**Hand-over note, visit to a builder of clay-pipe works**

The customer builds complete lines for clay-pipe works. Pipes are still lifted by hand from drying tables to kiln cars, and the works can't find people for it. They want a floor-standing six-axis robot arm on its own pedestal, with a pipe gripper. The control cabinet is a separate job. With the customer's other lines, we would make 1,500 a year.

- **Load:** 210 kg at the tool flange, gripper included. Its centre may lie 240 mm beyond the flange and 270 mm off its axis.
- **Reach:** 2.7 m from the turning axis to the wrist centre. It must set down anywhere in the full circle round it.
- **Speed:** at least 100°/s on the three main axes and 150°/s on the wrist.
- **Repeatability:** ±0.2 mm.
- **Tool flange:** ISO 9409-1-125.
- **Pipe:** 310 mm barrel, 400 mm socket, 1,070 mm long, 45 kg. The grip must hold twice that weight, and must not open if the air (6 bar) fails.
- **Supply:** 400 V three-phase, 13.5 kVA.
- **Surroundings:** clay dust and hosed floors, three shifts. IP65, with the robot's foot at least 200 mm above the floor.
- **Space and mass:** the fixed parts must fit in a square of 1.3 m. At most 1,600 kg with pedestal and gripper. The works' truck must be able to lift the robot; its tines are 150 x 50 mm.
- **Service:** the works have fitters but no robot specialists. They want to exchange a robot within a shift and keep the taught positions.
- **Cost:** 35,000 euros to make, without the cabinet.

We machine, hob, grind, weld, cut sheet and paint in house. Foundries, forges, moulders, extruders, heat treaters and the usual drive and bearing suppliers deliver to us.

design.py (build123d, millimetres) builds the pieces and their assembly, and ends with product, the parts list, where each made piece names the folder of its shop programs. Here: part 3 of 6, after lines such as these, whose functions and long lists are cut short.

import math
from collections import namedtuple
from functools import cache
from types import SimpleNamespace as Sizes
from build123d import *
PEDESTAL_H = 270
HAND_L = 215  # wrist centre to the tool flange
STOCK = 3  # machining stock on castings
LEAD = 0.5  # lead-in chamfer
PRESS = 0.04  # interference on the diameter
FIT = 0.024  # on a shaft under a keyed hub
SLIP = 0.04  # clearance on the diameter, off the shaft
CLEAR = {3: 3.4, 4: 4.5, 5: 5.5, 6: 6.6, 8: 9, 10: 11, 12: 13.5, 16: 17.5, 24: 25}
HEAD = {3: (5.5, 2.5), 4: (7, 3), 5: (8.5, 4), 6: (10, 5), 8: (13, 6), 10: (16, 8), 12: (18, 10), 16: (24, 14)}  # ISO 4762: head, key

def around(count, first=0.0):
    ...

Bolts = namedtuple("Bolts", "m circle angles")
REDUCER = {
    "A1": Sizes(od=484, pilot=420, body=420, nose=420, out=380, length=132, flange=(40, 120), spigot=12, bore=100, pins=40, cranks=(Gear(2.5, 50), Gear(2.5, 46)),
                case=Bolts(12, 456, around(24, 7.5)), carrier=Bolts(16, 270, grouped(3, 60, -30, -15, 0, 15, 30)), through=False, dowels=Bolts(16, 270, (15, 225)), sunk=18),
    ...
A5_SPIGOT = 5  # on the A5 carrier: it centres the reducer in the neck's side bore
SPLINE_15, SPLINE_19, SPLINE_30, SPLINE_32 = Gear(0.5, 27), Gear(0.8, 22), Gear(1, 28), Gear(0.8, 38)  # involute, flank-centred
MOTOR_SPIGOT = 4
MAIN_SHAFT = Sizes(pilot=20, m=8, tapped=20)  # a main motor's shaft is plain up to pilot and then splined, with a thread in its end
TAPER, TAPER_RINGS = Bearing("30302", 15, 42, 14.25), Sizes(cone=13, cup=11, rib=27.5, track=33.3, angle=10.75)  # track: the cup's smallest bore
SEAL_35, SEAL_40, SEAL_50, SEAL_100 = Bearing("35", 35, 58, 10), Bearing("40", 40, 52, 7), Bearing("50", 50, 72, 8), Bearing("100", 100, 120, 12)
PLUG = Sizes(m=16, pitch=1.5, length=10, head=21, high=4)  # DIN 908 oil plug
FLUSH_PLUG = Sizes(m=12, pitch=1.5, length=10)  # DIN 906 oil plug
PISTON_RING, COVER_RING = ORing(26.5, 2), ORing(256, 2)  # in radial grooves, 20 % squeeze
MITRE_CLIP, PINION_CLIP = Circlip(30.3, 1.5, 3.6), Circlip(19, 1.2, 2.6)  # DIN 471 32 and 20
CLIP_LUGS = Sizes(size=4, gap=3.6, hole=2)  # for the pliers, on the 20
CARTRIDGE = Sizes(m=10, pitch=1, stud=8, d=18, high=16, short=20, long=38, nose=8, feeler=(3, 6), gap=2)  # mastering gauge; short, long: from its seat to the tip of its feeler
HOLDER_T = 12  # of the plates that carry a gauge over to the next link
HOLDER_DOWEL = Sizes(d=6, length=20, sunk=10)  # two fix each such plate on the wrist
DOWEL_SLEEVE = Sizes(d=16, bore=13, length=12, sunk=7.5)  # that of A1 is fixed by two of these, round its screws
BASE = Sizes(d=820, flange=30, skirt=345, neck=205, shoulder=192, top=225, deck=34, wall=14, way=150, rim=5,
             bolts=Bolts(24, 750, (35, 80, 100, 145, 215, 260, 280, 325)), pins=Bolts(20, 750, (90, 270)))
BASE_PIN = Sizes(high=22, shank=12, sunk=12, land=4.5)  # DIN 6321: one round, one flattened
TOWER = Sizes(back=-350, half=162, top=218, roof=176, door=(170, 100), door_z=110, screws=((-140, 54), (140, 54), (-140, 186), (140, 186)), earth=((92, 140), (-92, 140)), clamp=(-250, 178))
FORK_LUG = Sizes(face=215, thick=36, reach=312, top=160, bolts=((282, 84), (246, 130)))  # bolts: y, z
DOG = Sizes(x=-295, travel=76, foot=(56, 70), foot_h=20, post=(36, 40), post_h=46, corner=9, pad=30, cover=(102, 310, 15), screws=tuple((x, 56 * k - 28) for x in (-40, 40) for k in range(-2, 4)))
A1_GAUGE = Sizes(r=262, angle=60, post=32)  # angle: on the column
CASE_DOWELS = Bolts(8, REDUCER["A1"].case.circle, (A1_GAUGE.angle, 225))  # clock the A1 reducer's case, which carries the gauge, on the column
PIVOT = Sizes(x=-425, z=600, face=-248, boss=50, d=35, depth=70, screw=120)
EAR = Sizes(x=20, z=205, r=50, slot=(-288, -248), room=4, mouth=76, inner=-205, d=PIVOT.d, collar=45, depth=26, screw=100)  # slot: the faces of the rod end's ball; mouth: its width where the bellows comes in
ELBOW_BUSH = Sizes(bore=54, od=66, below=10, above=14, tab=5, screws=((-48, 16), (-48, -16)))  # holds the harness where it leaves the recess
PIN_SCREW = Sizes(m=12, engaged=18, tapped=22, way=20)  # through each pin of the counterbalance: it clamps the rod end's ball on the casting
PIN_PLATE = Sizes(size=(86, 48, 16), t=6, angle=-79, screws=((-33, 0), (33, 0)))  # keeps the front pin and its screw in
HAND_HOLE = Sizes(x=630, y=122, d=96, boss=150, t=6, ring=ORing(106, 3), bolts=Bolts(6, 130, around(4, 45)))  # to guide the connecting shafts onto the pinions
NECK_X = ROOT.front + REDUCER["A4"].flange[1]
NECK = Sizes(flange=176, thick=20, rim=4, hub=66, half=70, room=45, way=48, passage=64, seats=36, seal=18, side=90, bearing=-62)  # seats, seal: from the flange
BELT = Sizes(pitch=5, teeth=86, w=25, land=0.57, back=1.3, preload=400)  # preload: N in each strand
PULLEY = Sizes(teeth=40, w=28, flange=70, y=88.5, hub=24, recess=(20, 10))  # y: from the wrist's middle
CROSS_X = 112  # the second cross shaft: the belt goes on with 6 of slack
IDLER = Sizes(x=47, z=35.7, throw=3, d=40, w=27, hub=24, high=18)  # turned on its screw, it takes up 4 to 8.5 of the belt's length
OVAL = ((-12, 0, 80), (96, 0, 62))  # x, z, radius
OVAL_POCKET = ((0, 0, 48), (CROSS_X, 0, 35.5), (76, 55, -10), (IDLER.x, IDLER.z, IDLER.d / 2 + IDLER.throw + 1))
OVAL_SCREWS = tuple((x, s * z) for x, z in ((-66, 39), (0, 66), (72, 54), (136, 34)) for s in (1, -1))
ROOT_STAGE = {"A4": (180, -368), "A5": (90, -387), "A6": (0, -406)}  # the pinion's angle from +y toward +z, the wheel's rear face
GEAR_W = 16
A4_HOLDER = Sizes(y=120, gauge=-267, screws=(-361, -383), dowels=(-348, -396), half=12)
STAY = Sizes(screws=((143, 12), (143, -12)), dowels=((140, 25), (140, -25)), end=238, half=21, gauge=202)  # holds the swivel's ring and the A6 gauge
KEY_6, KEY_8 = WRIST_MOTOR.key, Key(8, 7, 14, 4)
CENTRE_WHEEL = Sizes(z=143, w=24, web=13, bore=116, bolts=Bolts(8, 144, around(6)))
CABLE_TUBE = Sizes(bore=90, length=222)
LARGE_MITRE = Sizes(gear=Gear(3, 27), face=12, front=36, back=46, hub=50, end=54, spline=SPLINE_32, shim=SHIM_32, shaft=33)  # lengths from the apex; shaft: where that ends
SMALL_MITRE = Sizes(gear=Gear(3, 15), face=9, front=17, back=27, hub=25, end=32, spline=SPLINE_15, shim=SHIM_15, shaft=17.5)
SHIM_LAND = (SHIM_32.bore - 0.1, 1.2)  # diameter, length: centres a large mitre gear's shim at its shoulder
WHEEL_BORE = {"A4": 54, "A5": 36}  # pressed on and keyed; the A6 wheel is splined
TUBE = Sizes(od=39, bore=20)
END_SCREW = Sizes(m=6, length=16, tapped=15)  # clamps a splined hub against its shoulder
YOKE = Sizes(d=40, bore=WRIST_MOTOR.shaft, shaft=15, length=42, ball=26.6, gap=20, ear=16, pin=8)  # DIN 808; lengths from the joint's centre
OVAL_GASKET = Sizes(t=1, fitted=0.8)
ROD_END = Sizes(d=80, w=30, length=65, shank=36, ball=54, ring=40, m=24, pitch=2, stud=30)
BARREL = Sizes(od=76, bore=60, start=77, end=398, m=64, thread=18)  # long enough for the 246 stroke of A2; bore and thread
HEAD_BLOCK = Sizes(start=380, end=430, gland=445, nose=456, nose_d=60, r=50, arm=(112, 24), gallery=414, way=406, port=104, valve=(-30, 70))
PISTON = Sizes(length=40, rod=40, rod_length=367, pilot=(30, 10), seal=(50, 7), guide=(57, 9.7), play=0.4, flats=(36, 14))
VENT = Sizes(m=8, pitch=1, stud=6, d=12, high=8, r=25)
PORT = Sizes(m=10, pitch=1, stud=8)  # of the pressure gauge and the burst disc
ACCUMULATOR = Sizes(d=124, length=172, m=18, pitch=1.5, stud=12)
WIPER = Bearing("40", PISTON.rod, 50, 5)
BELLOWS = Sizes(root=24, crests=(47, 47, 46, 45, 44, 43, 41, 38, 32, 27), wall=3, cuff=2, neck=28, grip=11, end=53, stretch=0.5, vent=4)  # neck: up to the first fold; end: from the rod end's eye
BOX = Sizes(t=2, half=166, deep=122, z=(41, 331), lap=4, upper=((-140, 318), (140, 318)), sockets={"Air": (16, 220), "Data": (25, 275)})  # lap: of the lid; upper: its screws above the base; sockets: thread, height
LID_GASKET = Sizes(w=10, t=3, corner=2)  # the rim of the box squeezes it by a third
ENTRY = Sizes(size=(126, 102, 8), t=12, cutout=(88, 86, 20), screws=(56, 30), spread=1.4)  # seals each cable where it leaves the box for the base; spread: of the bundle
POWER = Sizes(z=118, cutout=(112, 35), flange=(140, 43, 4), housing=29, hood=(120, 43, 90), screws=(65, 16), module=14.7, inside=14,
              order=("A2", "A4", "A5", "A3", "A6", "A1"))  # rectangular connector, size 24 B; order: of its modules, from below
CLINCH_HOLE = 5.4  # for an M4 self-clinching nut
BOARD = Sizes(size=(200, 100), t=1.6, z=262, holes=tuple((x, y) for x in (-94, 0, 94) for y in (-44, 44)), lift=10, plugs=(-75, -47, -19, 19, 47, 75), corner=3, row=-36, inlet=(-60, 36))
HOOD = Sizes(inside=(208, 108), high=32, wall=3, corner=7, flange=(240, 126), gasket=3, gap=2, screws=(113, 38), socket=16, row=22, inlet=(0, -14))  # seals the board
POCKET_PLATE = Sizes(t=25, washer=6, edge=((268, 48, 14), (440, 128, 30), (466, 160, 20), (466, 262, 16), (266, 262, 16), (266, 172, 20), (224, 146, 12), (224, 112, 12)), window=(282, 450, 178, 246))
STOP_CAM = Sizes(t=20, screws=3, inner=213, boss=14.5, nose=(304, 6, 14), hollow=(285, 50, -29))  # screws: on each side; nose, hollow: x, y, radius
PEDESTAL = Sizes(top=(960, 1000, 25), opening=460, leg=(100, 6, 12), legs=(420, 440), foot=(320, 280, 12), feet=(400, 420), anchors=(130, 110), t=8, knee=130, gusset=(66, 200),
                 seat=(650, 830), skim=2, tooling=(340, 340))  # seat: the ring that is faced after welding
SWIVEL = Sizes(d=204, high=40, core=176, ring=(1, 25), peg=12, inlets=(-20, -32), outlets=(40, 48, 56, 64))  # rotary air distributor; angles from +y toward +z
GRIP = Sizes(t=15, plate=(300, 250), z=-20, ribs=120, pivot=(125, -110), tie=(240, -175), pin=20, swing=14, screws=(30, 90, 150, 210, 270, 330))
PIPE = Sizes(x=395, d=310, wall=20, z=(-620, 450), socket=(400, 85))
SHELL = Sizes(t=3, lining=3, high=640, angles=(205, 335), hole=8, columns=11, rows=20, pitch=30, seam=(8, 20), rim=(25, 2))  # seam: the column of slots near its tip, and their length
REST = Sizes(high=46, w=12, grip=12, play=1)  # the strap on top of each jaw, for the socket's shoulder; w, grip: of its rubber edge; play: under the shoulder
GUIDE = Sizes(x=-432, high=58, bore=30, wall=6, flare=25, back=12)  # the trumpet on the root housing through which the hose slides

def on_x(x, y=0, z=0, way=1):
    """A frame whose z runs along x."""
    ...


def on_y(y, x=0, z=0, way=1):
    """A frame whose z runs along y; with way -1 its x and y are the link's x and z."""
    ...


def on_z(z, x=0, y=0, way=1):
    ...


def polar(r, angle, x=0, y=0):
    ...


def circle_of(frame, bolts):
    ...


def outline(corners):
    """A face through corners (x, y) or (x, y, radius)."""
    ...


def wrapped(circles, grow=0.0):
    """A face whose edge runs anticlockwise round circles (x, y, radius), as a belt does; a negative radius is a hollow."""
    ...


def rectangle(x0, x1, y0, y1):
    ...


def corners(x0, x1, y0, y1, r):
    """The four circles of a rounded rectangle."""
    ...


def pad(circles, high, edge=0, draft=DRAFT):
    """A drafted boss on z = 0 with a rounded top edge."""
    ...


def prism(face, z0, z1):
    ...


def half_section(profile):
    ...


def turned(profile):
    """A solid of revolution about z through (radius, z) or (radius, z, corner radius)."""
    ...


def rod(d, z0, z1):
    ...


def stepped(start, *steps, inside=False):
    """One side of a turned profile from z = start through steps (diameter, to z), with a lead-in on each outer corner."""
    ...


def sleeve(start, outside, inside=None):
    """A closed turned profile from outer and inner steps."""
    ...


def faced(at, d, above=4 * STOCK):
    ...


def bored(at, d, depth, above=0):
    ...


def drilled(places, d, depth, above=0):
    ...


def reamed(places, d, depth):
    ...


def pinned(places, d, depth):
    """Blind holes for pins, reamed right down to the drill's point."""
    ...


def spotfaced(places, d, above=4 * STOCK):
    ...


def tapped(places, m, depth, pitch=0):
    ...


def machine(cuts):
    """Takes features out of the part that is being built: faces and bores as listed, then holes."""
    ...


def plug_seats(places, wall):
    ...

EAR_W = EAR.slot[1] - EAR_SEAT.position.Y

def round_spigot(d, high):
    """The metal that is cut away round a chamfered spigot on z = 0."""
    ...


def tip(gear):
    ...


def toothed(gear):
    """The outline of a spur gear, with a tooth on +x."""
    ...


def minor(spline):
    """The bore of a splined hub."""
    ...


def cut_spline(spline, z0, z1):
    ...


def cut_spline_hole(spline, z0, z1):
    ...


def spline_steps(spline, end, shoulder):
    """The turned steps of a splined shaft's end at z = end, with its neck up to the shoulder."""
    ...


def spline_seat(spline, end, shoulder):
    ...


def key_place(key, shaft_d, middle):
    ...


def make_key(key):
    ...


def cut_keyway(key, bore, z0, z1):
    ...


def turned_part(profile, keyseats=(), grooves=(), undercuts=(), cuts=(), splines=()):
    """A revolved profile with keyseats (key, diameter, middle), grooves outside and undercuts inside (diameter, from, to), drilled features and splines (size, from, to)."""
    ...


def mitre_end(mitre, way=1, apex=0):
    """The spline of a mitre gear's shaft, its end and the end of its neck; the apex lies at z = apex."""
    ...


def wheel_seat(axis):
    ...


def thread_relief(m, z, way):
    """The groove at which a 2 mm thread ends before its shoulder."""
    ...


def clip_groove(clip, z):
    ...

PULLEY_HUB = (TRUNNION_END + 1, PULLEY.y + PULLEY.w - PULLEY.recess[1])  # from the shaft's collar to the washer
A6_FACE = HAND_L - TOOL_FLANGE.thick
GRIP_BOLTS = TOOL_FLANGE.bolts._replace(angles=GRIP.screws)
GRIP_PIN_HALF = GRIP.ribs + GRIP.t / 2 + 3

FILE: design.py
# ================================================================ counterbalance: each along z
BARREL_TUBE = dict(profile=sleeve(BARREL.start, [(BARREL.od, HEAD_BLOCK.start - 2), (BARREL.od - 0.1, BARREL.end)], [(BARREL.m, BARREL.start + BARREL.thread + 4), (BARREL.bore, BARREL.end)]))
VENT_SEAT = on_z(ROD_END.length, 0, -VENT.r, -1)
END_CAP = dict(profile=sleeve(ROD_END.length - ROD_END.stud, [(ROD_END.m, ROD_END.length), (BARREL.od, BARREL.start), (BARREL.m, BARREL.start + BARREL.thread)]),
               grooves=[thread_relief(ROD_END.m, ROD_END.length, -1), thread_relief(BARREL.m, BARREL.start, 1)],
               cuts=[*drilled([on_z(ROD_END.length, x, way=-1) for x in (25, -25)], 5, 8), *tapped([VENT_SEAT], VENT.m, VENT.stud + 2, VENT.pitch), *drilled([VENT_SEAT], 5, 32)])  # for a pin spanner, and the barrel's vent
PISTON_ROD = dict(profile=sleeve(-PISTON.length, [(ROD_END.m, -PISTON.pilot[1]), (PISTON.pilot[0] - SLIP, 0), (PISTON.rod - SLIP, PISTON.rod_length), (ROD_END.m, PISTON.rod_length + ROD_END.stud)]),
                  grooves=[thread_relief(ROD_END.m, -PISTON.pilot[1], -1), (PISTON.pilot[0] - 1.6 * PISTON_RING.cord, -7, -4), thread_relief(ROD_END.m, PISTON.rod_length, 1)])
ROD_FLATS = [(on_x(way * PISTON.flats[0] / 2, 0, PISTON.rod_length, way) * Rot(0, 0, 90 * way), rectangle(-PISTON.flats[1], 2 * ROD_END.stud, -PISTON.rod / 2, PISTON.rod / 2)) for way in (1, -1)]  # for a spanner
PISTON_DISC = dict(profile=sleeve(-PISTON.length, [(BARREL.bore - PISTON.play, 0)], [(ROD_END.m, -PISTON.pilot[1]), (PISTON.pilot[0], 0)]),
                   grooves=[(PISTON.seal[0], -8 - PISTON.seal[1], -7.5), (PISTON.guide[0], -20 - PISTON.guide[1], -19.8)], cuts=drilled([on_z(-PISTON.length, x, way=-1) for x in (20, -20)], 6, 8))


def screw_seat(pin):
    return pin.screw - PIN_SCREW.engaged - pin.depth


def pin_profile(pin, *head):
    """From the face that the ball is clamped on; head: the diameter and the end of what bears on the ball's other face."""
    return sleeve(2 - pin.depth, [(pin.d - SLIP / 2, ROD_END.ring), head], [(CLEAR[PIN_SCREW.m], screw_seat(pin)), (PIN_SCREW.way, head[1])])


EYE_PIN = dict(profile=pin_profile(EAR, EAR.collar - SLIP / 2, EAR_W - LEAD))
PIVOT_PIN = dict(profile=pin_profile(PIVOT, 50, ROD_END.ring + 8))
JAW_PIN = dict(profile=sleeve(-GRIP_PIN_HALF, [(GRIP.pin, GRIP_PIN_HALF)]))

HEAD_OUTLINE = ((HEAD_BLOCK.r - 40, 0, 40), (0, *HEAD_BLOCK.arm), (40 - HEAD_BLOCK.r, 0, 40), (0, -HEAD_BLOCK.arm[0], HEAD_BLOCK.arm[1]))
HEAD_PORTS = [on_z(HEAD_BLOCK.start, 0, way * HEAD_BLOCK.port, -1) for way in (1, -1)]
HEAD_PLUGS = [on_y(way * (sum(HEAD_BLOCK.arm) - 5), 0, HEAD_BLOCK.way, way) for way in (1, -1)]  # close the oil way
HEAD_VALVES = [on_x(HEAD_BLOCK.valve[0], way * HEAD_BLOCK.valve[1], HEAD_BLOCK.way, -1) for way in (1, -1)]  # bleed above, fill below
HEAD_GAUGE, HEAD_RELIEF = (on_x(way * (HEAD_BLOCK.r - 3), 0, HEAD_BLOCK.way, way) for way in (-1, 1))
GLAND_END = HEAD_BLOCK.gland
CUFFS, CUFF_L = (HEAD_BLOCK.nose_d, ROD_END.shank), HEAD_BLOCK.nose - HEAD_BLOCK.end
HEAD_CUTS = [
    *faced(on_z(HEAD_BLOCK.nose), HEAD_BLOCK.nose_d + 12), *bored(on_z(HEAD_BLOCK.nose), WIPER.od, WIPER.w),
    *bored(on_z(HEAD_BLOCK.start, way=-1), BARREL.od, BARREL.end - HEAD_BLOCK.start), *bored(on_z(BARREL.end, way=-1), BARREL.bore - 2, HEAD_BLOCK.gallery - BARREL.end),
    *bored(on_z(HEAD_BLOCK.gallery, way=-1), PISTON.seal[0], GLAND_END - HEAD_BLOCK.gallery), *bored(on_z(GLAND_END, way=-1), PISTON.rod + 0.2, HEAD_BLOCK.nose - WIPER.w - GLAND_END + 1),
    *tapped(HEAD_PORTS, ACCUMULATOR.m, ACCUMULATOR.stud + 3, ACCUMULATOR.pitch), *drilled(HEAD_PORTS, 8, HEAD_BLOCK.way - HEAD_BLOCK.start + 2),
    *plug_seats(HEAD_PLUGS, sum(HEAD_BLOCK.arm) - BARREL.bore / 2), *plug_seats(HEAD_VALVES, -HEAD_BLOCK.valve[0]),
    *spotfaced([HEAD_GAUGE, HEAD_RELIEF], 22, 16), *tapped([HEAD_GAUGE, HEAD_RELIEF], PORT.m, PORT.stud + 2, PORT.pitch), *drilled([HEAD_GAUGE, HEAD_RELIEF], 5, 22),
]


HEAD_FLAT = (on_z(HEAD_BLOCK.start, way=-1), rectangle(-80, 80, -170, 170))


@cache
def head_body():
    h = HEAD_BLOCK
    return on_z(h.start - STOCK) * pad(HEAD_OUTLINE, h.end - h.start + STOCK - 1, 6) + on_z(h.end - 1) * turned([(0, 0), (h.nose_d / 2 + 4, 0), (h.nose_d / 2 + 3, h.nose - h.end + 4), (0, h.nose - h.end + 4)])


def make_piston_rod():
    with BuildPart() as part:
        add(turned_part(**PISTON_ROD))
        for frame, flat in ROD_FLATS:
            add(frame * prism(flat, 0, STOCK), mode=Mode.SUBTRACT)
    return part.part


def head_core():
    return rod(PISTON.rod - 2 * STOCK, HEAD_BLOCK.start - 30, HEAD_BLOCK.nose + 30)


def make_cylinder_head():
    h = HEAD_BLOCK
    with BuildPart() as head:
        add(head_body() - head_core())
        add(HEAD_FLAT[0] * prism(HEAD_FLAT[1], 0, 2 * STOCK), mode=Mode.SUBTRACT)
        add(on_z(h.end) * round_spigot(h.nose_d, h.nose - h.end), mode=Mode.SUBTRACT)
        machine(HEAD_CUTS)
    return head.part


# ================================================================ plates and sheet
def plate(face, t, cuts=()):
    with BuildPart() as part:
        extrude(face, t, dir=(0, 0, 1))
        machine(cuts)
    return part.part


def pierced(face, d, places):
    return face.make_holes([Wire.make_circle(d / 2, Plane((x, y, 0))) for x, y in places])


def four(x, y):
    return [(x, y), (-x, y), (-x, -y), (x, -y)]


def rounded(width, height, r):
    return wrapped(corners(-width / 2, width / 2, -height / 2, height / 2, r))


def gusset(a, b):
    return outline([(12, 0), (a, 0), (a, 10), (10, b), (0, b), (0, 12)])


PEDESTAL_SEAT = on_z(PEDESTAL.top[2] - PEDESTAL.skim)
PEDESTAL_TOP = dict(face=pierced(rounded(*PEDESTAL.top[1::-1], 24), PEDESTAL.opening, [(0, 0)]), t=PEDESTAL.top[2],
                    cuts=drilled([on_z(PEDESTAL.top[2], *at) for at in four(*PEDESTAL.tooling)], 8.5, PEDESTAL.top[2] + 1))  # they hold it on the mill
PEDESTAL_CUTS = [*tapped(circle_of(PEDESTAL_SEAT, BASE.bolts), 24, PEDESTAL.top[2] + 7), *reamed(circle_of(PEDESTAL_SEAT, BASE.pins), BASE_PIN.shank, PEDESTAL.top[2] + 2)]
PEDESTAL_FOOT = dict(face=pierced(rounded(*PEDESTAL.foot[:2], 30), 22, four(*PEDESTAL.anchors)), t=PEDESTAL.foot[2])
KNEE_BRACE = dict(face=gusset(PEDESTAL.knee, PEDESTAL.knee), t=PEDESTAL.t)
FOOT_GUSSET = dict(face=gusset(*PEDESTAL.gusset), t=PEDESTAL.t)
FORK_POCKET = dict(face=pierced(outline(POCKET_PLATE.edge) - wrapped(corners(*POCKET_PLATE.window, 13)), 18, FORK_LUG.bolts), t=POCKET_PLATE.t)
A1_SCREWS = [polar(REDUCER["A1"].case.circle / 2, a) for a in REDUCER["A1"].case.angles]
CAM_SCREWS, A1_HOLDER_SCREWS = range(-STOP_CAM.screws, STOP_CAM.screws), (STOP_CAM.screws, STOP_CAM.screws + 1)  # which of the reducer's screws hold them
CAM_SIDE = [STOP_CAM.nose, STOP_CAM.hollow, (*A1_SCREWS[CAM_SCREWS[-1]], STOP_CAM.boss)]
STOP_CAM_PLATE = dict(face=wrapped([*CAM_SIDE, (0, 0, -STOP_CAM.inner), *((x, -y, r) for x, y, r in CAM_SIDE[::-1])]), t=STOP_CAM.t,
                      cuts=drilled([on_z(STOP_CAM.t, *A1_SCREWS[k]) for k in CAM_SCREWS], CLEAR[12], STOP_CAM.t + 1))
DOG_COVER = dict(face=rounded(*DOG.cover[:2], 8) - rounded(DOG.post[0] + 1, 2 * DOG.travel + DOG.post[1] + DOG.pad, DOG.corner), t=DOG.cover[2],
                 cuts=drilled([on_z(DOG.cover[2], *at) for at in DOG.screws], CLEAR[10], DOG.cover[2] + 1))
LEG_L = PEDESTAL_H + PEDESTAL.skim - PEDESTAL.top[2] - PEDESTAL.foot[2]


def holder(face, m, screws, gauge, dowels=()):
    """A plate with a mastering gauge; without dowels, it sits on sleeves round its screws. One jig makes their seats and the gauge's thread."""
    places = [on_z(HOLDER_T, *at) for at in screws]
    seats = reamed([on_z(HOLDER_T, *at) for at in dowels], HOLDER_DOWEL.d, HOLDER_T + 2) or pinned(places, DOWEL_SLEEVE.d, DOWEL_SLEEVE.length - DOWEL_SLEEVE.sunk + LEAD)
    return dict(face=face, t=HOLDER_T, cuts=[*drilled(places, CLEAR[m], HOLDER_T + 1), *seats, *tapped([on_z(HOLDER_T, *gauge)], CARTRIDGE.m, HOLDER_T + 3, CARTRIDGE.pitch)])


A1_GAUGE_XY, A1_SLEEVES = polar(A1_GAUGE.r, A1_GAUGE.angle), [A1_SCREWS[k] for k in A1_HOLDER_SCREWS]
A1_HOLDER_PLATE = holder(wrapped(((*A1_SLEEVES[0], 14), (*A1_GAUGE_XY, 11), (*A1_SLEEVES[1], 14))), 12, A1_SLEEVES, A1_GAUGE_XY)
A4_HOLDER_PLATE = holder(wrapped([(x, 0, A4_HOLDER.half) for x in (A4_HOLDER.dowels[1], A4_HOLDER.gauge)]), 6, [(x, 0) for x in A4_HOLDER.screws], (A4_HOLDER.gauge, 0), [(x, 0) for x in A4_HOLDER.dowels])
SWIVEL_PEG = sum(SWIVEL.ring) / 2
STAY_PLATE = holder(wrapped([*((*at, 8) for at in STAY.dowels), *((STAY.end - 5, way * (STAY.half - 5), 5) for way in (-1, 1))]) - wrapped([(HAND_L + SWIVEL_PEG + x, 0, SWIVEL.peg / 2 + 0.2) for x in (-2, 20)]),
                    8, STAY.screws, (STAY.gauge, 0), STAY.dowels)
HAND_COVER = dict(face=pierced(Face(Wire.make_circle(HAND_HOLE.boss / 2)), CLEAR[HAND_HOLE.bolts.m], [polar(HAND_HOLE.bolts.circle / 2, a) for a in HAND_HOLE.bolts.angles]), t=HAND_HOLE.t)
PIN_KEEPER = dict(face=pierced(rounded(*PIN_PLATE.size), CLEAR[6], PIN_PLATE.screws), t=PIN_PLATE.t)
COVER_GASKET = dict(face=pierced(wrapped(OVAL, -1) - wrapped(OVAL_POCKET), CLEAR[5], OVAL_SCREWS), t=OVAL_GASKET.t)
DOG_STEPS = ((rounded(*DOG.foot, DOG.corner), DOG.foot_h), (rounded(*DOG.post, DOG.corner), DOG.foot_h + DOG.post_h))  # A1's peak torque bends the post with 120 MPa


def make_stop_dog():
    with BuildPart() as dog:
        for face, high in DOG_STEPS:
            extrude(face, high)
    return dog.part


def make_pedestal_top():
    with BuildPart() as top:
        add(plate(**PEDESTAL_TOP))
        add(PEDESTAL_SEAT * ring(*PEDESTAL.seat, 0, PEDESTAL.skim), mode=Mode.SUBTRACT)
        machine(PEDESTAL_CUTS)
    return top.part


def make_leg():
    size, wall, r = PEDESTAL.leg
    with BuildPart() as leg:
        with BuildSketch():
            RectangleRounded(size, size, r)
            RectangleRounded(size - 2 * wall, size - 2 * wall, r - wall, mode=Mode.SUBTRACT)
        extrude(amount=LEG_L)
    return leg.part


def channel(half, deep, length):
    """A sheet on z = 0 whose two flanges are folded up at x = +-half; inner radius = thickness."""
    t = BOX.t
    section = [(-half, deep), (-half, 0, 2 * t), (half, 0, 2 * t), (half, deep), (half - t, deep), (half - t, t, t), (t - half, t, t), (t - half, deep)]
    return on_y(0, way=-1) * prism(outline(section), -length / 2, length / 2)


BOX_MID, BOX_HIGH = sum(BOX.z) / 2, BOX.z[1] - BOX.z[0]
LID_FLAT = (BOX_HIGH + 2 * BOX.lap, 2 * (BOX.half + BOX.lap))
LID = (LID_FLAT[0] / 2 + 2 * BOX.t, BOX.deep + BOX.t - 1, LID_FLAT[1])
LID_HOLES = [(z - BOX_MID, y) for y, z in TOWER.screws + BOX.upper]
BOX_DOOR = Pos(0, TOWER.door_z - BOX_MID) * rounded(*ENTRY.cutout)
BOX_HOLES = {CLEAR[8]: [(-y, z - BOX_MID) for y, z in TOWER.screws + BOX.upper + TOWER.earth], 4.2: [(x, y + BOARD.z - BOX_MID) for x, y in BOARD.holes],
             CLINCH_HOLE: [(x, y + z - BOX_MID) for z, screws in ((BOARD.z, HOOD.screws), (TOWER.door_z, ENTRY.screws)) for x, y in four(*screws)]}
BOX_INSIDE = (BOX.half - BOX.t, BOX.deep - BOX.t)
BOX_END = dict(face=outline([(-BOX_INSIDE[0], BOX.t, BOX.t), (BOX_INSIDE[0], BOX.t, BOX.t), BOX_INSIDE, (-BOX_INSIDE[0], BOX_INSIDE[1])]), t=BOX.t)
BOX_GASKET = dict(face=rounded(*LID_FLAT, LID_GASKET.corner) - rounded(*(size - 2 * LID_GASKET.w for size in LID_FLAT), LID_GASKET.corner), t=LID_GASKET.t)

POWER_WALL = on_x(-BOX.half, POWER.z - BOX_MID, BOX.deep / 2, -1)


def make_connector_box():
    with BuildPart() as box:
        add(channel(BOX.half, BOX.deep - BOX.t, BOX_HIGH))
        extrude(BOX_DOOR, BOX.t, mode=Mode.SUBTRACT)
        for d, places in BOX_HOLES.items():
            with Locations(*places):
                Hole(d / 2)
        for m, z in BOX.sockets.values():
            add(on_x(-BOX.half, z - BOX_MID, BOX.deep / 2) * rod(m + 0.5, -1, 5), mode=Mode.SUBTRACT)
        add([POWER_WALL * prism(rounded(*POWER.cutout, 2), -5, 1), *(POWER_WALL * Pos(*at) * rod(CLINCH_HOLE, -5, 1) for at in four(*POWER.screws))], mode=Mode.SUBTRACT)
    return box.part


def make_box_lid():
    with BuildPart() as lid:
        add(channel(*LID))
        with Locations(*LID_HOLES):
            Hole(CLEAR[8] / 2)
    return lid.part


RESOLVER_BOARD = dict(face=pierced(rounded(*BOARD.size, BOARD.corner), 3.2, BOARD.holes), t=BOARD.t)
HOOD_SOCKETS = [*((x, HOOD.row) for x in BOARD.plugs), HOOD.inlet]
HOOD_GASKET = dict(face=pierced(rounded(*HOOD.flange, 8) - rounded(*HOOD.inside, HOOD.corner), 8, four(*HOOD.screws)), t=HOOD.gasket)


def hood_form(wall=0):
    x, y = (size / 2 + wall for size in HOOD.inside)
    return pad(corners(-x, x, -y, y, HOOD.corner + wall), HOOD.high + wall, HOOD.wall / 2 + wall)


def make_board_hood():
    """Its four feet stop the screws when the gasket is squeezed by a third."""
    h = HOOD
    with BuildPart() as hood:
        extrude(rounded(*h.flange, 8), h.wall)
        add(hood_form(h.wall))
        add(hood_form(), mode=Mode.SUBTRACT)
        with Locations(*four(*h.screws)):
            add(rod(7.5, -h.gap, 0))
            Hole(CLEAR[4] / 2)
        with Locations(*HOOD_SOCKETS):
            Hole(h.socket / 2 + 0.15)
    return hood.part


# ================================================================ gripper
SHELL_R = PIPE.d / 2 + SHELL.lining  # inner radius
RIB_R = SHELL_R + SHELL.t
PLATE_X = SWIVEL.high + GRIP.t
BACK_PLATE = dict(face=pierced(Pos(0, GRIP.z) * rounded(*GRIP.plate, 10), CLEAR[10], [polar(GRIP_BOLTS.circle / 2, a) for a in GRIP.screws]), t=GRIP.t)
FRAME_RIB = dict(face=outline([(PLATE_X, -142), (GRIP.pivot[0] + 28, -137, 26), (GRIP.pivot[0] + 28, 137, 26), (PLATE_X, 142)]), t=GRIP.t,
                 cuts=reamed([on_z(GRIP.t, GRIP.pivot[0], way * GRIP.pivot[1]) for way in (1, -1)], GRIP.pin - PRESS, GRIP.t + 2))
JAW_RIB = dict(face=wrapped(((*GRIP.pivot, 28), (*GRIP.tie, 24), (PIPE.x, 0, RIB_R + 25), (*polar(RIB_R + 13.5, SHELL.angles[1] - 3, PIPE.x), 12), (PIPE.x, 0, -RIB_R), (*polar(RIB_R + 13, SHELL.angles[0] + 3, PIPE.x), 12))), t=GRIP.t,
               cuts=[*reamed([on_z(GRIP.t, *GRIP.pivot)], GRIP.pin + 3, GRIP.t + 2), *reamed([on_z(GRIP.t, *GRIP.tie)], GRIP.pin - PRESS, GRIP.t + 2)])
SHELL_SWEEP = SHELL.angles[1] - SHELL.angles[0]
SHELL_HOLE, SHELL_SLOT = Face(Wire.make_circle(SHELL.hole / 2)), SlotOverall(SHELL.seam[1], SHELL.hole, rotation=90).face()
SHELL_HOLES = [(SHELL_SWEEP * (i + 0.5) / SHELL.columns, SHELL.pitch * (k - (SHELL.rows - 1) / 2), SHELL_SLOT if i == SHELL.seam[0] else SHELL_HOLE)
               for i in range(SHELL.columns) for k in range(SHELL.rows)]  # angle, height, shape
RIM_R = RIB_R + SHELL.rim[0] / 2


def make_curved_sheet(r, t, holes=(), high=SHELL.high):
    with BuildPart() as sheet:
        revolve(Plane.XZ * rectangle(r, r + t, -high / 2, high / 2), Axis.Z, SHELL_SWEEP)
        if holes:
            add([Rot(0, 0, a) * on_x(r, 0, z) * prism(shape, -2, t + 2) for a, z, shape in holes], mode=Mode.SUBTRACT)
    return sheet.part

def make_jaw_rim():
    d, wall = SHELL.rim
    with BuildPart() as rim:
        with BuildSketch(Plane.XZ), Locations((RIM_R, 0)):
            Circle(d / 2)
            Circle(d / 2 - wall, mode=Mode.SUBTRACT)
        revolve(axis=Axis.Z, revolution_arc=SHELL_SWEEP)
    return rim.part


def make_rest_lining():
    """The rubber edge of a socket rest, whose top follows the pipe's shoulder; z = 0 is the top of the jaw."""
    (d, high), foot, edge = PIPE.socket, PIPE.d / 2, SHELL.t / 2 + 0.05
    inner, outer, low = RIM_R - REST.w / 2, RIM_R + REST.w / 2, REST.high - REST.grip

    def under_shoulder(r):
        return r, PIPE.z[1] - high - 30 + 40 * (r - foot) / (d / 2 - 6 - foot) - REST.play - GRIP.z - SHELL.high / 2

    with BuildPart() as lining:
        revolve(half_section([(inner, low), (RIM_R - edge, low), (RIM_R - edge, REST.high), (RIM_R + edge, REST.high), (RIM_R + edge, low), (outer, low),
                              under_shoulder(outer), under_shoulder(inner)]), Axis.Z, SHELL_SWEEP)
    return lining.part


# ================================================================ bought units
def ring(bore, od, z0, z1):
    return turned_part([(bore / 2, z0), (od / 2, z0), (od / 2, z1), (bore / 2, z1)])


def inside_of(r):
    """What follows from a reducer's outer sizes: its planes along z, the pin ring, the throw and the places of cranks and posts."""
    planes = (0.27, 0.28, 0.445, 0.455, 0.62, 0.63, 0.82) if r.cranks else (0.34, 0.35, 0.54, 0.55, 0.74, 0.75, 1)
    z, pins = [round(f * r.length, 1) for f in planes], round(0.463 * r.body)
    cranks = [polar(r.cranks[0].module * (r.cranks[0].teeth + r.cranks[1].teeth) / 2, a) for a in around(3)] if r.cranks else [(0, 0)]
    posts = (CLEAR[r.carrier.m] + 6, r.carrier) if r.through else (round(0.2 * r.out), Bolts(0, 0.7 * r.out, around(3, 60))) if r.cranks else (round(0.14 * r.out), Bolts(0, 0.72 * r.out, around(8, 22.5)))
    journal, ball = round(0.1 * r.out) if r.cranks else r.bore, round(0.055 * r.length, 1)
    return Sizes(z=z, pins=pins, pin=round(1.9 * pins / r.pins, 1), throw=round(0.6 * pins / r.pins, 1), cranks=cranks, journal=journal, cam=journal + 10, ball=ball,
                 post=posts[0], posts=[polar(posts[1].circle / 2, a) for a in posts[1].angles], races=(z[0] - ball - 1, z[5] + ball + 1),
                 start=min(6, r.length // 14), end=max(z[6], r.flange[1] + r.spigot), cord=3 if r.cranks else 2, hollow=r.bore + 18 * (r is REDUCER["A1"]))


def roller_track(d, half):
    return [(d / 2 - half, 0), (d / 2, -half), (d / 2 + half, 0), (d / 2, half)]


def make_reducer_case(r):
    i, (f0, f1) = inside_of(r), r.flange
    steps = [(r.nose - SLIP, f0), (r.od, f1), (r.pilot - SLIP, f1 + r.spigot)] + [(r.body, i.end)] * (i.end > f1 + r.spigot)
    with BuildPart() as case:
        revolve(half_section(sleeve(i.start, steps, [(r.out + 2 * i.ball, i.start + i.ball), (r.out + 0.4, i.z[0]), (2 * i.pins, i.z[5]), (r.out + 0.4, i.end)])), Axis.Z)
        add([Pos(0, 0, z) * turned(roller_track(r.out, i.ball)) for z in i.races], mode=Mode.SUBTRACT)
        add(Pos(0, 0, f1 + r.spigot / 2) * ring(r.pilot - 1.6 * i.cord, r.pilot + 1, -0.7 * i.cord, 0.7 * i.cord), mode=Mode.SUBTRACT)
        add([at * rod(CLEAR[r.case.m], f0, f1) for at in circle_of(Pos(), r.case)], mode=Mode.SUBTRACT)
        if r is REDUCER["A1"]:  # scallops between the screws
            add([Rot(0, 0, a) * on_x(r.nose / 2 + 6) * prism(wrapped(corners(-15, 15, f0 - 20, f0 + 38, 10)), 0, 40) for a in around(24)], mode=Mode.SUBTRACT)
            add([on_z(f0, *at) * rod(DOWEL_SLEEVE.d, 0, DOWEL_SLEEVE.sunk) for at in A1_SLEEVES], mode=Mode.SUBTRACT)
            add([at * rod(CASE_DOWELS.m + 0.02, -11, 0) for at in circle_of(on_z(f1), CASE_DOWELS)], mode=Mode.SUBTRACT)
        add([Pos(*polar(i.pins, a)) * rod(2 * i.pin, i.z[0], i.z[5]) for a in around(r.pins)])
    return case.part


def carrier_depth(r):
    return min(2 * r.carrier.m, inside_of(r).z[0] - 1)


def dowel_length(r):
    return 5 * r.dowels.m // 2


A1_DRAIN = on_z(0, 0, 64, -1)  # reached through the base's windows


def make_reducer_carrier(r):
    i = inside_of(r)
    with BuildPart() as carrier:
        revolve(half_section(sleeve(0, [(r.out - SLIP, i.z[0])], [(r.bore + 0.06 * (not r.cranks), i.z[0])])), Axis.Z)
        add([Pos(*at) * rod(i.post, i.z[0], i.z[5]) for at in i.posts])
        revolve(half_section(sleeve(i.z[5], [(r.out - SLIP, i.z[6])], [(i.hollow + 0.06, i.z[6])])), Axis.Z)
        add([Pos(0, 0, z) * turned(roller_track(r.out, i.ball + 0.1)) for z in i.races], mode=Mode.SUBTRACT)
        add([at * (rod(CLEAR[r.carrier.m], 0, r.length) if r.through else rod(r.carrier.m, 0, carrier_depth(r))) for at in circle_of(Pos(), r.carrier)], mode=Mode.SUBTRACT)
        add([at * rod(r.dowels.m + 0.02, 0, dowel_length(r) - r.sunk + 1) for at in circle_of(Pos(), r.dowels)], mode=Mode.SUBTRACT)
        if r is REDUCER["A1"]:
            add(A1_DRAIN * rod(FLUSH_PLUG.m, -i.z[0], 0), mode=Mode.SUBTRACT)
        if r is REDUCER["A5"]:
            revolve(half_section(sleeve(-A5_SPIGOT, [(NECK.side - 0.02, 1)], [(r.bore + 20, 1)])), Axis.Z)
        if r.cranks:
            add([Pos(*at) * rod(i.journal + 0.06, 8, r.length) for at in i.cranks], mode=Mode.SUBTRACT)
    return carrier.part


def make_cycloid_disc(r):
    """It lies about z = 0, drawn for a throw toward -y; the second disc is the same one turned over."""
    i, rim = inside_of(r), []
    for a in around(8 * (r.pins - 1)):
        centre = Vector(polar(i.pins, a)) - Vector(polar(i.throw, r.pins * a))
        outward = (Vector(polar(i.pins, a)) - Vector(polar(r.pins * i.throw, r.pins * a))).normalized()
        rim.append((centre - outward * (1.02 * i.pin + 0.15)).rotate(Axis.Z, 90 / (r.pins - 1)))
    rim.append(rim[0])
    with BuildPart() as disc:
        face = Face(Wire([Edge.make_three_point_arc(*rim[k:k + 3]) for k in range(0, len(rim) - 1, 2)]))
        extrude(pierced(face, i.cam + 0.06, i.cranks), (i.z[2] - i.z[1]) / 2, both=True)
        with Locations(*i.posts):
            Hole(i.post / 2 + i.throw + 0.2)
        if r.cranks:
            Hole(i.hollow / 2 + i.throw + 4)
    return disc.part


def add_cams(i):
    add([Pos(0, -i.throw) * rod(i.cam, i.z[1], i.z[2]), Pos(0, i.throw) * rod(i.cam, i.z[3], i.z[4])])


def make_crank(r):
    i = inside_of(r)
    with BuildPart() as crank:
        add(rod(i.journal, 8.1, 0.85 * r.length))
        add_cams(i)
        extrude(Pos(0, 0, 0.85 * r.length) * toothed(r.cranks[1]), 0.12 * r.length)
    return crank.part


def make_sun_sleeve():
    r, z = REDUCER["A1"], CENTRE_WHEEL.z
    i = inside_of(r)
    with BuildPart() as sun:
        revolve(half_section(sleeve(i.z[0] + 0.1, [(i.hollow + 6, i.z[5] - 0.1), (i.hollow, z - 13), (166, z), (CENTRE_WHEEL.bore - SLIP, z + 8)])), Axis.Z)
        extrude(Pos(0, 0, i.z[6] + 2) * toothed(r.cranks[0]), 0.14 * r.length)
        Hole(r.bore / 2 + 2)
        add([at * rod(8, -13, 0) for at in circle_of(on_z(z), CENTRE_WHEEL.bolts)], mode=Mode.SUBTRACT)
    return sun.part


# The wrist reducers' input shafts: start, steps
INPUT_END = {"A5": mitre_end(LARGE_MITRE, 1, -NECK.half), "A6": mitre_end(SMALL_MITRE, -1, A6_FACE - CROSS_X)}
INPUT = {
    "A4": (3, [(REDUCER["A4"].bore, NECK_X - ROOT_STAGE["A4"][1] - GEAR_W), (WHEEL_BORE["A4"] + FIT, NECK_X - ROOT_STAGE["A4"][1])]),
    "A5": (INPUT_END["A5"][1], [*spline_steps(*INPUT_END["A5"]), (SHIM_LAND[0], INPUT_END["A5"][2] + SHIM_LAND[1]), (REDUCER["A5"].bore, REDUCER["A5"].length)]),
    "A6": (2, [(REDUCER["A6"].bore, INPUT_END["A6"][2]), *spline_steps(*INPUT_END["A6"])]),
}


def make_eccentric(axis):
    with BuildPart() as shaft:
        add(turned_part(sleeve(*INPUT[axis]), grooves=[clip_groove(MITRE_CLIP, LARGE_MITRE.front - NECK.half - MITRE_CLIP.t - 0.1)] * (axis == "A5")))
        add_cams(inside_of(REDUCER[axis]))
        if axis == "A4":
            add(key_place(KEY_8, WHEEL_BORE[axis], NECK_X - wheel_seat(axis)[2]) * make_key(KEY_8))
            Hole(TUBE.od / 2 + 1)
        else:
            cut_spline(*spline_seat(*INPUT_END[axis]))
        if axis == "A6":
            add(on_z(INPUT_END[axis][1]) * rod(END_SCREW.m, -END_SCREW.tapped, 0), mode=Mode.SUBTRACT)
    return shaft.part


def make_torus(d, cord):
    with BuildPart() as torus:
        Torus(d / 2, cord / 2)
    return torus.part


def make_o_ring(size):
    return make_torus(sum(size), size.cord)


def make_u_seal(bore, od, w):
    """A hydraulic seal, open toward the oil at +z. Its lips are drawn free: fitted, they are squeezed by 14 %."""
    r, h = bore / 2, (od - bore) / 2
    return turned_part([(r + a * h, b * w) for a, b in ((0, 0), (1, 0), (1, 0.4), (1.08, 0.9), (1, 1), (0.65, 1), (0.5, 0.6), (0.35, 1), (0, 1), (-0.08, 0.9), (0, 0.4))])


def make_lip_seal(bore, od, w):
    """Its lip is drawn free, a little into the shaft."""
    r, h = bore / 2, (od - bore) / 2
    return turned_part([(r + a * h, b * w) for a, b in ((0.2, 0), (1, 0), (1, 1), (0.75, 1), (0.75, 0.3), (0.35, 0.3), (0.35, 0.95), (0.2, 0.95), (-0.12, 0.72), (0.2, 0.3))])


def reducer_parts(axis):
    r = REDUCER[axis]
    i = inside_of(r)
    return Sizes(case=make_reducer_case(r), carrier=make_reducer_carrier(r), disc=make_cycloid_disc(r), crank=make_crank(r) if r.cranks else make_eccentric(axis),
                 race=turned_part(roller_track(r.out, i.ball - 0.05)), seal=make_lip_seal(r.out - SLIP, r.out + 2 * i.ball, i.ball), o_ring=make_torus(r.pilot - 0.6 * i.cord, i.cord))


def motor_sockets(m):
    """The mouths of the power and the resolver socket."""
    return [on_z(70 - m.length, m.size / 2 + m.plug / 2 + 8, way * (m.plug / 2 + 6)) for way in (1, -1)]


def make_motor_housing(m):
    half, notch, room = m.size / 2, m.bolts.circle / math.sqrt(8) - m.bolts.m - 1, 0.41 * m.size
    section = outline([(*tuple(Vector(x, y).rotate(Axis.Z, a))[:2], r) for a in around(4) for x, y, r in ((half, notch, 4), (notch, notch, 8), (notch, half, 4))])
    with BuildPart() as housing:
        extrude(rounded(m.size, m.size, m.bolts.m + 4), -m.plate)
        extrude(section, -m.length)
        chamfer(housing.edges().group_by(Axis.Z)[0], 3)
        for z in (-0.12 * m.length, -0.66 * m.length, -0.9 * m.length):  # seams of end shield, brake and cover
            extrude(Pos(0, 0, z) * (rounded(m.size + 2, m.size + 2, 2) - rounded(m.size - 3, m.size - 3, 2)), 1.5, mode=Mode.SUBTRACT)
        add([rod(m.pilot - SLIP, 0, MOTOR_SPIGOT), rod(0.45 * m.size, -m.length - 3, -m.length), rod(0.22 * m.size, -m.length - 14, -m.length)])
        cover = [on_z(-m.length, *at, -1) for at in four(half - 9, notch - 12)]
        add([at * make_screw(5, 1) for at in (*cover, *circle_of(on_z(-m.length - 3, way=-1), Bolts(5, 0.335 * m.size, around(3))))])  # of the rear cover and its cap
        for mouth in motor_sockets(m):
            add(mouth * Pos(0, 0, -30) * on_x(0) * prism(rounded(m.plug + 2, m.plug + 2, 5), -m.plug, m.plug / 2 + 1))
            add(mouth * rod(m.plug, -30, 0))
        add([rod(2 * room, 8 - m.length, -m.plate - 4), rod(m.shaft + 6.06, -m.plate - 4, MOTOR_SPIGOT)], mode=Mode.SUBTRACT)
        add([at * rod(CLEAR[m.bolts.m], -m.plate, 0) for at in circle_of(Pos(), m.bolts)], mode=Mode.SUBTRACT)
    return housing.part


def make_motor_rotor(m):
    end = [(m.shaft + FIT, m.reach)] if m.key else [(m.shaft - 0.02, MAIN_SHAFT.pilot), (tip(SPLINE_30), m.reach)]
    with BuildPart() as rotor:
        revolve(half_section(sleeve(8.2 - m.length, [(m.shaft, -0.58 * m.length), (0.48 * m.size, -0.18 * m.length), (m.shaft + 14, -m.plate - 4.1), (m.shaft + 6, MOTOR_SPIGOT + 2), *end])), Axis.Z)
        if m.key:
            add(key_place(m.key, m.shaft, m.reach - 3 - m.key.length / 2) * make_key(m.key))
        else:
            cut_spline(SPLINE_30, MAIN_SHAFT.pilot, m.reach)
            add(on_z(m.reach) * rod(MAIN_SHAFT.m, -MAIN_SHAFT.tapped, 0), mode=Mode.SUBTRACT)
    return rotor.part


def motor_parts(m):
    s, n = m.size, m.length
    stator = [(0.245, -0.58), (0.27, -0.58), (0.27, -0.64), (0.37, -0.64), (0.37, -0.58), (0.41, -0.58), (0.41, -0.18), (0.37, -0.18), (0.37, -0.12), (0.27, -0.12), (0.27, -0.18), (0.245, -0.18)]
    return Sizes(housing=make_motor_housing(m), rotor=make_motor_rotor(m), stator=turned_part([(r * s, z * n) for r, z in stator]),
                 brake=ring(m.shaft + 0.06, 0.82 * s, -0.82 * n, -0.68 * n), resolver=ring(m.shaft + 0.5, 52, 8 - n, 30 - n),
                 plug=turned_part(sleeve(-10, [(m.plug + 6, 12), (m.plug, 36), (m.plug - 6, 48)], [(m.plug, 0), (0, 48)])))


def make_yoke(cross, splined=False):
    """Half of a universal joint, its hub toward +z. One half is drawn with the cross; the other has the room that the cross rocks in."""
    y = YOKE
    with BuildPart() as yoke:
        revolve(half_section(sleeve(-10, [(y.d, y.length)], [(0, y.shaft - 1), (minor(SPLINE_19) if splined else y.bore, y.length)])), Axis.Z)
        if splined:
            cut_spline_hole(SPLINE_19, y.shaft - 1, y.length)
        else:
            cut_keyway(KEY_6, y.bore, y.shaft - 1, y.length)
        Box(y.gap, y.d, 2 * y.shaft - 3, mode=Mode.SUBTRACT)
        with Locations((0, y.d / 2), (0, -y.d / 2)):
            Box(y.d, y.d - y.ear, 2 * y.shaft - 3, mode=Mode.SUBTRACT)
        if cross:
            Sphere(y.ball / 2)
            add([on_x(0) * rod(y.pin, -19, 19), on_y(0) * rod(y.pin - 0.1, -19, 19)])
        else:
            Sphere(y.ball / 2 + 0.05, mode=Mode.SUBTRACT)
            with BuildSketch(Plane.YZ):
                SlotOverall(y.pin + 5.4, y.pin + 0.1, rotation=90)
            extrude(amount=y.d, both=True, mode=Mode.SUBTRACT)
    return yoke.part


PULLEY_R = PULLEY.teeth * BELT.pitch / math.tau - BELT.land


def make_pulley(flanged):
    """Its z is that of its cross shaft."""
    p = PULLEY
    with BuildPart() as pulley:
        with BuildSketch(Plane.XY.offset(p.y)):
            Circle(PULLEY_R)
            with PolarLocations(PULLEY_R - 0.5, p.teeth):
                Circle(1.5, mode=Mode.SUBTRACT)
        extrude(amount=p.w)
        add(rod(p.hub, PULLEY_HUB[0], p.y))
        if flanged:
            add([rod(p.flange, z, z + 1) for z in (p.y, p.y + p.w - 1)])
        add(rod(p.recess[0], PULLEY_HUB[1], p.y + p.w), mode=Mode.SUBTRACT)
        add(rod(minor(SPLINE_15), *PULLEY_HUB), mode=Mode.SUBTRACT)
        cut_spline_hole(SPLINE_15, *PULLEY_HUB)
    return pulley.part


def make_belt():
    thick = BELT.land + BELT.back
    loop = ((0, 0, PULLEY_R), (CROSS_X, 0, PULLEY_R), (IDLER.x + IDLER.throw, IDLER.z, -IDLER.d / 2 - thick))
    return plate(wrapped(loop, thick) - wrapped(loop), BELT.w)


def make_idler_hub():
    """Its screw is off its middle; a pin spanner turns it."""
    with BuildPart() as hub:
        add(rod(IDLER.hub, 0, IDLER.high))
        add(Pos(0, 0, IDLER.w / 2) * turned(roller_track(IDLER.hub, 3)))
        with Locations((-IDLER.throw, 0)):
            Hole(CLEAR[8] / 2)
        add(Pos(IDLER.hub / 3, 0) * rod(4, IDLER.high - 6, IDLER.high), mode=Mode.SUBTRACT)
    return hub.part


def make_idler_roller():
    with BuildPart() as roller:
        revolve(half_section(sleeve(1, [(IDLER.d, 1 + IDLER.w)], [(IDLER.hub + 0.06, 1 + IDLER.w)])), Axis.Z)
        add(Pos(0, 0, IDLER.w / 2) * turned(roller_track(IDLER.hub, 3.05)), mode=Mode.SUBTRACT)
    return roller.part


def make_flat_ring(size):
    return ring(size.bore, size.od, 0, size.w)


def race_of(b, play=0.0):
    r = (b.bore + 0.32 * (b.od - b.bore)) / 2 + play
    return [(r, 0), (r, 0.38 * b.w), (r - 0.12 * b.w, b.w / 2), (r, 0.62 * b.w), (r, b.w)]


def make_inner_ring(b):
    return turned_part([(b.bore / 2, 0), *race_of(b), (b.bore / 2, b.w)])


def make_outer_ring(b):
    """With both seals, whose lips lie a little below the faces."""
    (lip, _), *race, _ = race_of(b, 0.03)
    return turned_part([(b.od / 2, 0), (lip + 2, 0), (lip, LEAD), *race, (lip, b.w - LEAD), (lip + 2, b.w), (b.od / 2, b.w)])


def cup_track(z):
    """A point of the cup's track, at z from the back of the cone."""
    return TAPER_RINGS.track / 2 + (TAPER.w - z) * math.tan(math.radians(TAPER_RINGS.angle)), z


def make_cone():
    t, r = TAPER_RINGS, TAPER.bore / 2
    rollers = [(radius - 0.03, z) for radius, z in map(cup_track, (TAPER.w - t.cup, t.cone))]
    return turned_part([(r, 0), (t.rib / 2, 0), (t.rib / 2, 2), *rollers, (r, t.cone)])


def make_cup():
    front = TAPER.w - TAPER_RINGS.cup
    return turned_part([cup_track(front), (TAPER.od / 2, front), (TAPER.od / 2, TAPER.w), cup_track(TAPER.w)])


def make_needle_bearing(b):
    return ring(b.bore + SLIP, b.od, 0, b.w)


def make_screw(m, length):
    head, key = HEAD[m]
    with BuildPart() as screw:
        revolve(half_section([(0, -length), (m / 2 - 0.6, -length), (m / 2, 0.6 - length), (m / 2, 0), (head / 2, 0), (head / 2, 0.9 * m), (head / 2 - 0.09 * m, m), (0, m)]), Axis.Z)
        with BuildSketch(Plane.XY.offset(m)):
            RegularPolygon(key / 2, 6, major_radius=False)
        extrude(amount=-0.55 * m, mode=Mode.SUBTRACT)
    return screw.part


COLLAR_SCREW = on_x(-GRIP.pin / 2 - 8, 0, 7, -1)


def make_set_collar():
    with BuildPart() as collar:
        add(ring(GRIP.pin + SLIP, 32, 0, 14))
        add(COLLAR_SCREW * rod(6, -10, 0), mode=Mode.SUBTRACT)
    return collar.part


def make_set_screw(m, length):
    with BuildPart() as screw:
        revolve(half_section(sleeve(-length, [(m, 0)])), Axis.Z)
        with BuildSketch():
            RegularPolygon(m / 4, 6, major_radius=False)
        extrude(amount=-m / 2, mode=Mode.SUBTRACT)
    return screw.part


def make_circlip(clip):
    with BuildPart() as circlip:
        add(ring(*sorted((clip.groove, clip.groove + 2 * clip.wide)), 0, clip.t))
        extrude(rectangle(0, clip.groove, -0.06 * clip.groove, 0.06 * clip.groove), clip.t, mode=Mode.SUBTRACT)
    return circlip.part


def make_pinion_circlip():
    lugs, inner, wide = CLIP_LUGS, PINION_CLIP.groove / 2, PINION_CLIP.wide
    across = (lugs.gap + lugs.size) / 2
    down = math.sqrt((inner + lugs.size - lugs.hole) ** 2 - across**2)
    with BuildPart() as circlip:
        with BuildSketch() as flat:
            with Locations((0, 0.2 * wide)):
                Circle(inner + 0.8 * wide)  # it thins toward its lugs
            with Locations((-across, -0.6 * inner), (across, -0.6 * inner)):
                Rectangle(lugs.size, inner + lugs.size, align=(Align.CENTER, Align.MAX))
            Circle(inner + lugs.size, mode=Mode.INTERSECT)
            Circle(inner, mode=Mode.SUBTRACT)
            Rectangle(lugs.gap, inner + 2 * lugs.size, align=(Align.CENTER, Align.MAX), mode=Mode.SUBTRACT)
            fillet(flat.vertices(), 0.15 * wide)
            with Locations((-across, -down), (across, -down)):
                Circle(lugs.hole / 2, mode=Mode.SUBTRACT)
        extrude(amount=PINION_CLIP.t)
    return circlip.part


EARTH_BARREL = on_x(27, 0, 2.8)


def make_ring_terminal():
    with BuildPart() as lug:
        extrude(wrapped(((0, 0, 7.5), (14, 0, 2.4))), 1)
        add(EARTH_BARREL * rod(5.6, -14, 0))
        Hole(4.2)
    return lug.part


RESOLVER_OUTLET = on_y(-30, 0, 30, -1)


def make_resolver_socket():
    """An M12 panel socket on z = 0 with its angled plug."""
    with BuildPart() as socket:
        revolve(half_section(sleeve(-8, [(HOOD.socket, 3), (12, 8), (15, 37)])), Axis.Z)
        with BuildSketch():
            RegularPolygon(9.5, 6, major_radius=False)
        extrude(amount=3.5)
        add(RESOLVER_OUTLET * turned(sleeve(-30, [(12, 0)])))
    return socket.part


POWER_GLAND = Pos(-POWER.hood[0] / 2 - 22, 0, POWER.hood[2] - 28)
POWER_OUTLET = POWER_GLAND * on_y(-45, way=-1)


def make_power_socket():
    """A flanged housing on z = 0. Each motor's cable ends in a module of its own, which clips into the frame from inside the box."""
    p = POWER
    with BuildPart() as socket:
        add([on_y(0, way * p.hood[0] / 3, p.housing) * prism(rounded(22, 26, 5), -p.hood[1] / 2 - 3, p.hood[1] / 2 + 3) for way in (1, -1)])  # its two locking levers
        extrude(rounded(*p.hood[:2], 5), p.hood[2], mode=Mode.SUBTRACT)
        extrude(rounded(*p.hood[:2], 5), p.housing)
        extrude(pierced(rounded(*p.flange[:2], 3), CLEAR[4], four(*p.screws)), p.flange[2])
        extrude(rounded(p.cutout[0] - 2, p.cutout[1] - 1, 2), -p.inside)
    return socket.part


def make_power_plug():
    p = POWER
    with BuildPart() as plug:
        extrude(Pos(0, 0, p.housing) * rounded(*p.hood[:2], 5), p.hood[2] - p.housing)
        fillet(plug.edges().group_by(Axis.Z)[-1], 4)
        add([POWER_GLAND * on_x(0) * rod(30, 0, 24), POWER_OUTLET * turned(sleeve(-63, [(34, -24), (38, -6), (32, 0)]))])
    return plug.part


# The cables of the harness: diameter, and radius and angle in the bundle
POWER_LANES = {"A1": (14, 23.5, 45), "A2": (14, 23.5, 225), "A3": (14, 9, 45), "A4": (11, 9, 135), "A5": (11, 9, 225), "A6": (11, 9, 315)}
RESOLVER_LANES = {"A1": (8, 25, 0), "A2": (8, 25, 180), "A3": (8, 16, 0), "A4": (8, 16, 90), "A5": (8, 16, 180), "A6": (8, 16, 270)}
AIR_LANE, VALVE_LANE, EARTH_LANE = (10, 21, 135), (6, 21, 315), (5, 24, 90)


def entry_hole(lane):
    _, radius, angle = lane
    return polar(ENTRY.spread * radius, 90 - angle)


def make_cable_entry():
    with BuildPart() as entry:
        extrude(pierced(rounded(*ENTRY.size), CLEAR[4], four(*ENTRY.screws)), ENTRY.t)
        for lane in (*POWER_LANES.values(), *RESOLVER_LANES.values(), AIR_LANE, VALVE_LANE, EARTH_LANE):
            with Locations(entry_hole(lane)):
                Hole(lane[0] / 2)
    return entry.part


def make_nut(m, flats, high):
    with BuildPart() as nut:
        with BuildSketch():
            RegularPolygon(flats / 2, 6, major_radius=False)
            Circle(m / 2, mode=Mode.SUBTRACT)
        extrude(amount=high)
    return nut.part


def make_locating_pin(flattened):
    with BuildPart() as pin:
        r = BASE.pins.m / 2 - 0.01
        revolve(half_section([(0, -BASE_PIN.sunk), *stepped(-BASE_PIN.sunk, (BASE_PIN.shank + FIT, 0))[:2], ((BASE_PIN.shank + FIT) / 2, 0), (r, 0), (r, BASE_PIN.high - 5), (r - 1.5, BASE_PIN.high), (0, BASE_PIN.high)]), Axis.Z)
        if flattened:  # it touches its hole only across the line of the two pins
            extrude(Face(Wire.make_circle(2 * r)) - outline([(0, r + BASE_PIN.land / 2), (-r + 1, 0), (0, -r - BASE_PIN.land / 2), (r - 1, 0)]), BASE_PIN.high, mode=Mode.SUBTRACT)
    return pin.part


def make_hexagon(flats, high, m, stud, socket=0):
    """A hexagon on z = 0 with a stud below it: a bolt or, with a tapped socket, a standoff."""
    with BuildPart() as part:
        with BuildSketch():
            RegularPolygon(flats / 2, 6, major_radius=False)
        extrude(amount=high)
        revolve(half_section(sleeve(-stud, [(m, 1)])), Axis.Z)
        if socket:
            add(rod(m, high - socket, high), mode=Mode.SUBTRACT)
    return part.part


def make_oil_plug():
    with BuildPart() as plug:
        revolve(half_section(sleeve(-PLUG.length, [(PLUG.m, 0), (PLUG.head, PLUG.high)])), Axis.Z)
        with BuildSketch(Plane.XY.offset(PLUG.high)):
            RegularPolygon(4, 6, major_radius=False)
        extrude(amount=-7, mode=Mode.SUBTRACT)
    return plug.part


CLAMP_BORE, HOSE_BORE = 70, 24


def clamp_height(bore):
    return bore / 2 + 11


def make_clamp(bore):
    with BuildPart() as clamp:
        revolve(half_section(sleeve(-10, [(8, 0), (18, 10)])), Axis.Z)
        add(on_x(0, 0, clamp_height(bore)) * turned(sleeve(-10, [(bore + 8, 10)], [(bore, 10)])))
    return clamp.part


def make_hose_guide():
    g, r = GUIDE, GUIDE.bore / 2
    front, rim = g.flare + 3, r + g.flare + 2
    with BuildPart() as guide:
        revolve(half_section(sleeve(-10, [(8, 0), (20, g.high - r - 1)])), Axis.Z)
        add(on_x(0, 0, g.high) * turned([(r, -g.back, 4), (r + g.wall, -g.back), (r + g.wall, front - 4, g.flare - g.wall), (rim, front - 4), (rim, front), (r, front, g.flare)]))
    return guide.part


def make_elbow_bush():
    b, r = ELBOW_BUSH, ELBOW_BUSH.bore / 2
    with BuildPart() as bush:
        extrude(pierced(wrapped(((0, 0, b.od / 2 - 1), *((*at, 9) for at in b.screws))), CLEAR[6], b.screws), b.tab)
        Hole(r + 1)
        revolve(half_section([(r, -b.below, 5), (b.od / 2, -b.below), (b.od / 2, b.above), (r, b.above, 5)]), Axis.Z)
    return bush.part


def make_tube_guard():
    """A rounded lip in the mouth of the cable tube."""
    r, rim = CABLE_TUBE.bore / 2, SEAL_100.bore / 2 - 1
    return turned_part([(r - 3, -12, 2), (r, -12), (r, 0), (rim, 0), (rim, 7), (r - 3, 7, 6)])


def make_rod_end():
    e = ROD_END
    with BuildPart() as eye:
        Cylinder(e.d / 2, e.w)
        fillet(eye.edges().filter_by(GeomType.CIRCLE), 4)
        add(on_x(0) * turned([(0, 28), (12, 28), (e.shank / 2, 38), (e.shank / 2, e.length), (0, e.length)]))
        add(on_x(e.length) * rod(e.m, -e.stud - 3, 0), mode=Mode.SUBTRACT)
        Sphere(e.ball / 2 + 0.05, mode=Mode.SUBTRACT)
    return eye.part


def make_rod_end_ball():
    with BuildPart() as ball:
        Sphere(ROD_END.ball / 2)
        Cylinder(ROD_END.ball, ROD_END.w, mode=Mode.INTERSECT)
        Cylinder(EAR.d / 2 + 4, ROD_END.ring)
        Hole(EAR.d / 2)
    return ball.part


def make_accumulator():
    a, r = ACCUMULATOR, ACCUMULATOR.d / 2
    return turned_part([(4, -a.stud), (a.m / 2, -a.stud), (a.m / 2, 0), (19, 0), (19, 16), (r, 24, 42), (r, 86), (r + 1.5, 89), (r, 92), (r, a.length - 18, 42), (16, a.length - 10), (16, a.length), (0, a.length),
                        (0, a.length - 16), (r - 6, a.length - 24, 38), (r - 6, 30, 38), (4, 22)])


def make_bellows_cuff():
    """The end of the bellows that stands still, stretched onto the cylinder's nose."""
    return turned_part(sleeve(0, [(CUFFS[0] + 2 * BELLOWS.cuff, CUFF_L)], [(CUFFS[0] - 2 * BELLOWS.stretch, CUFF_L)]))
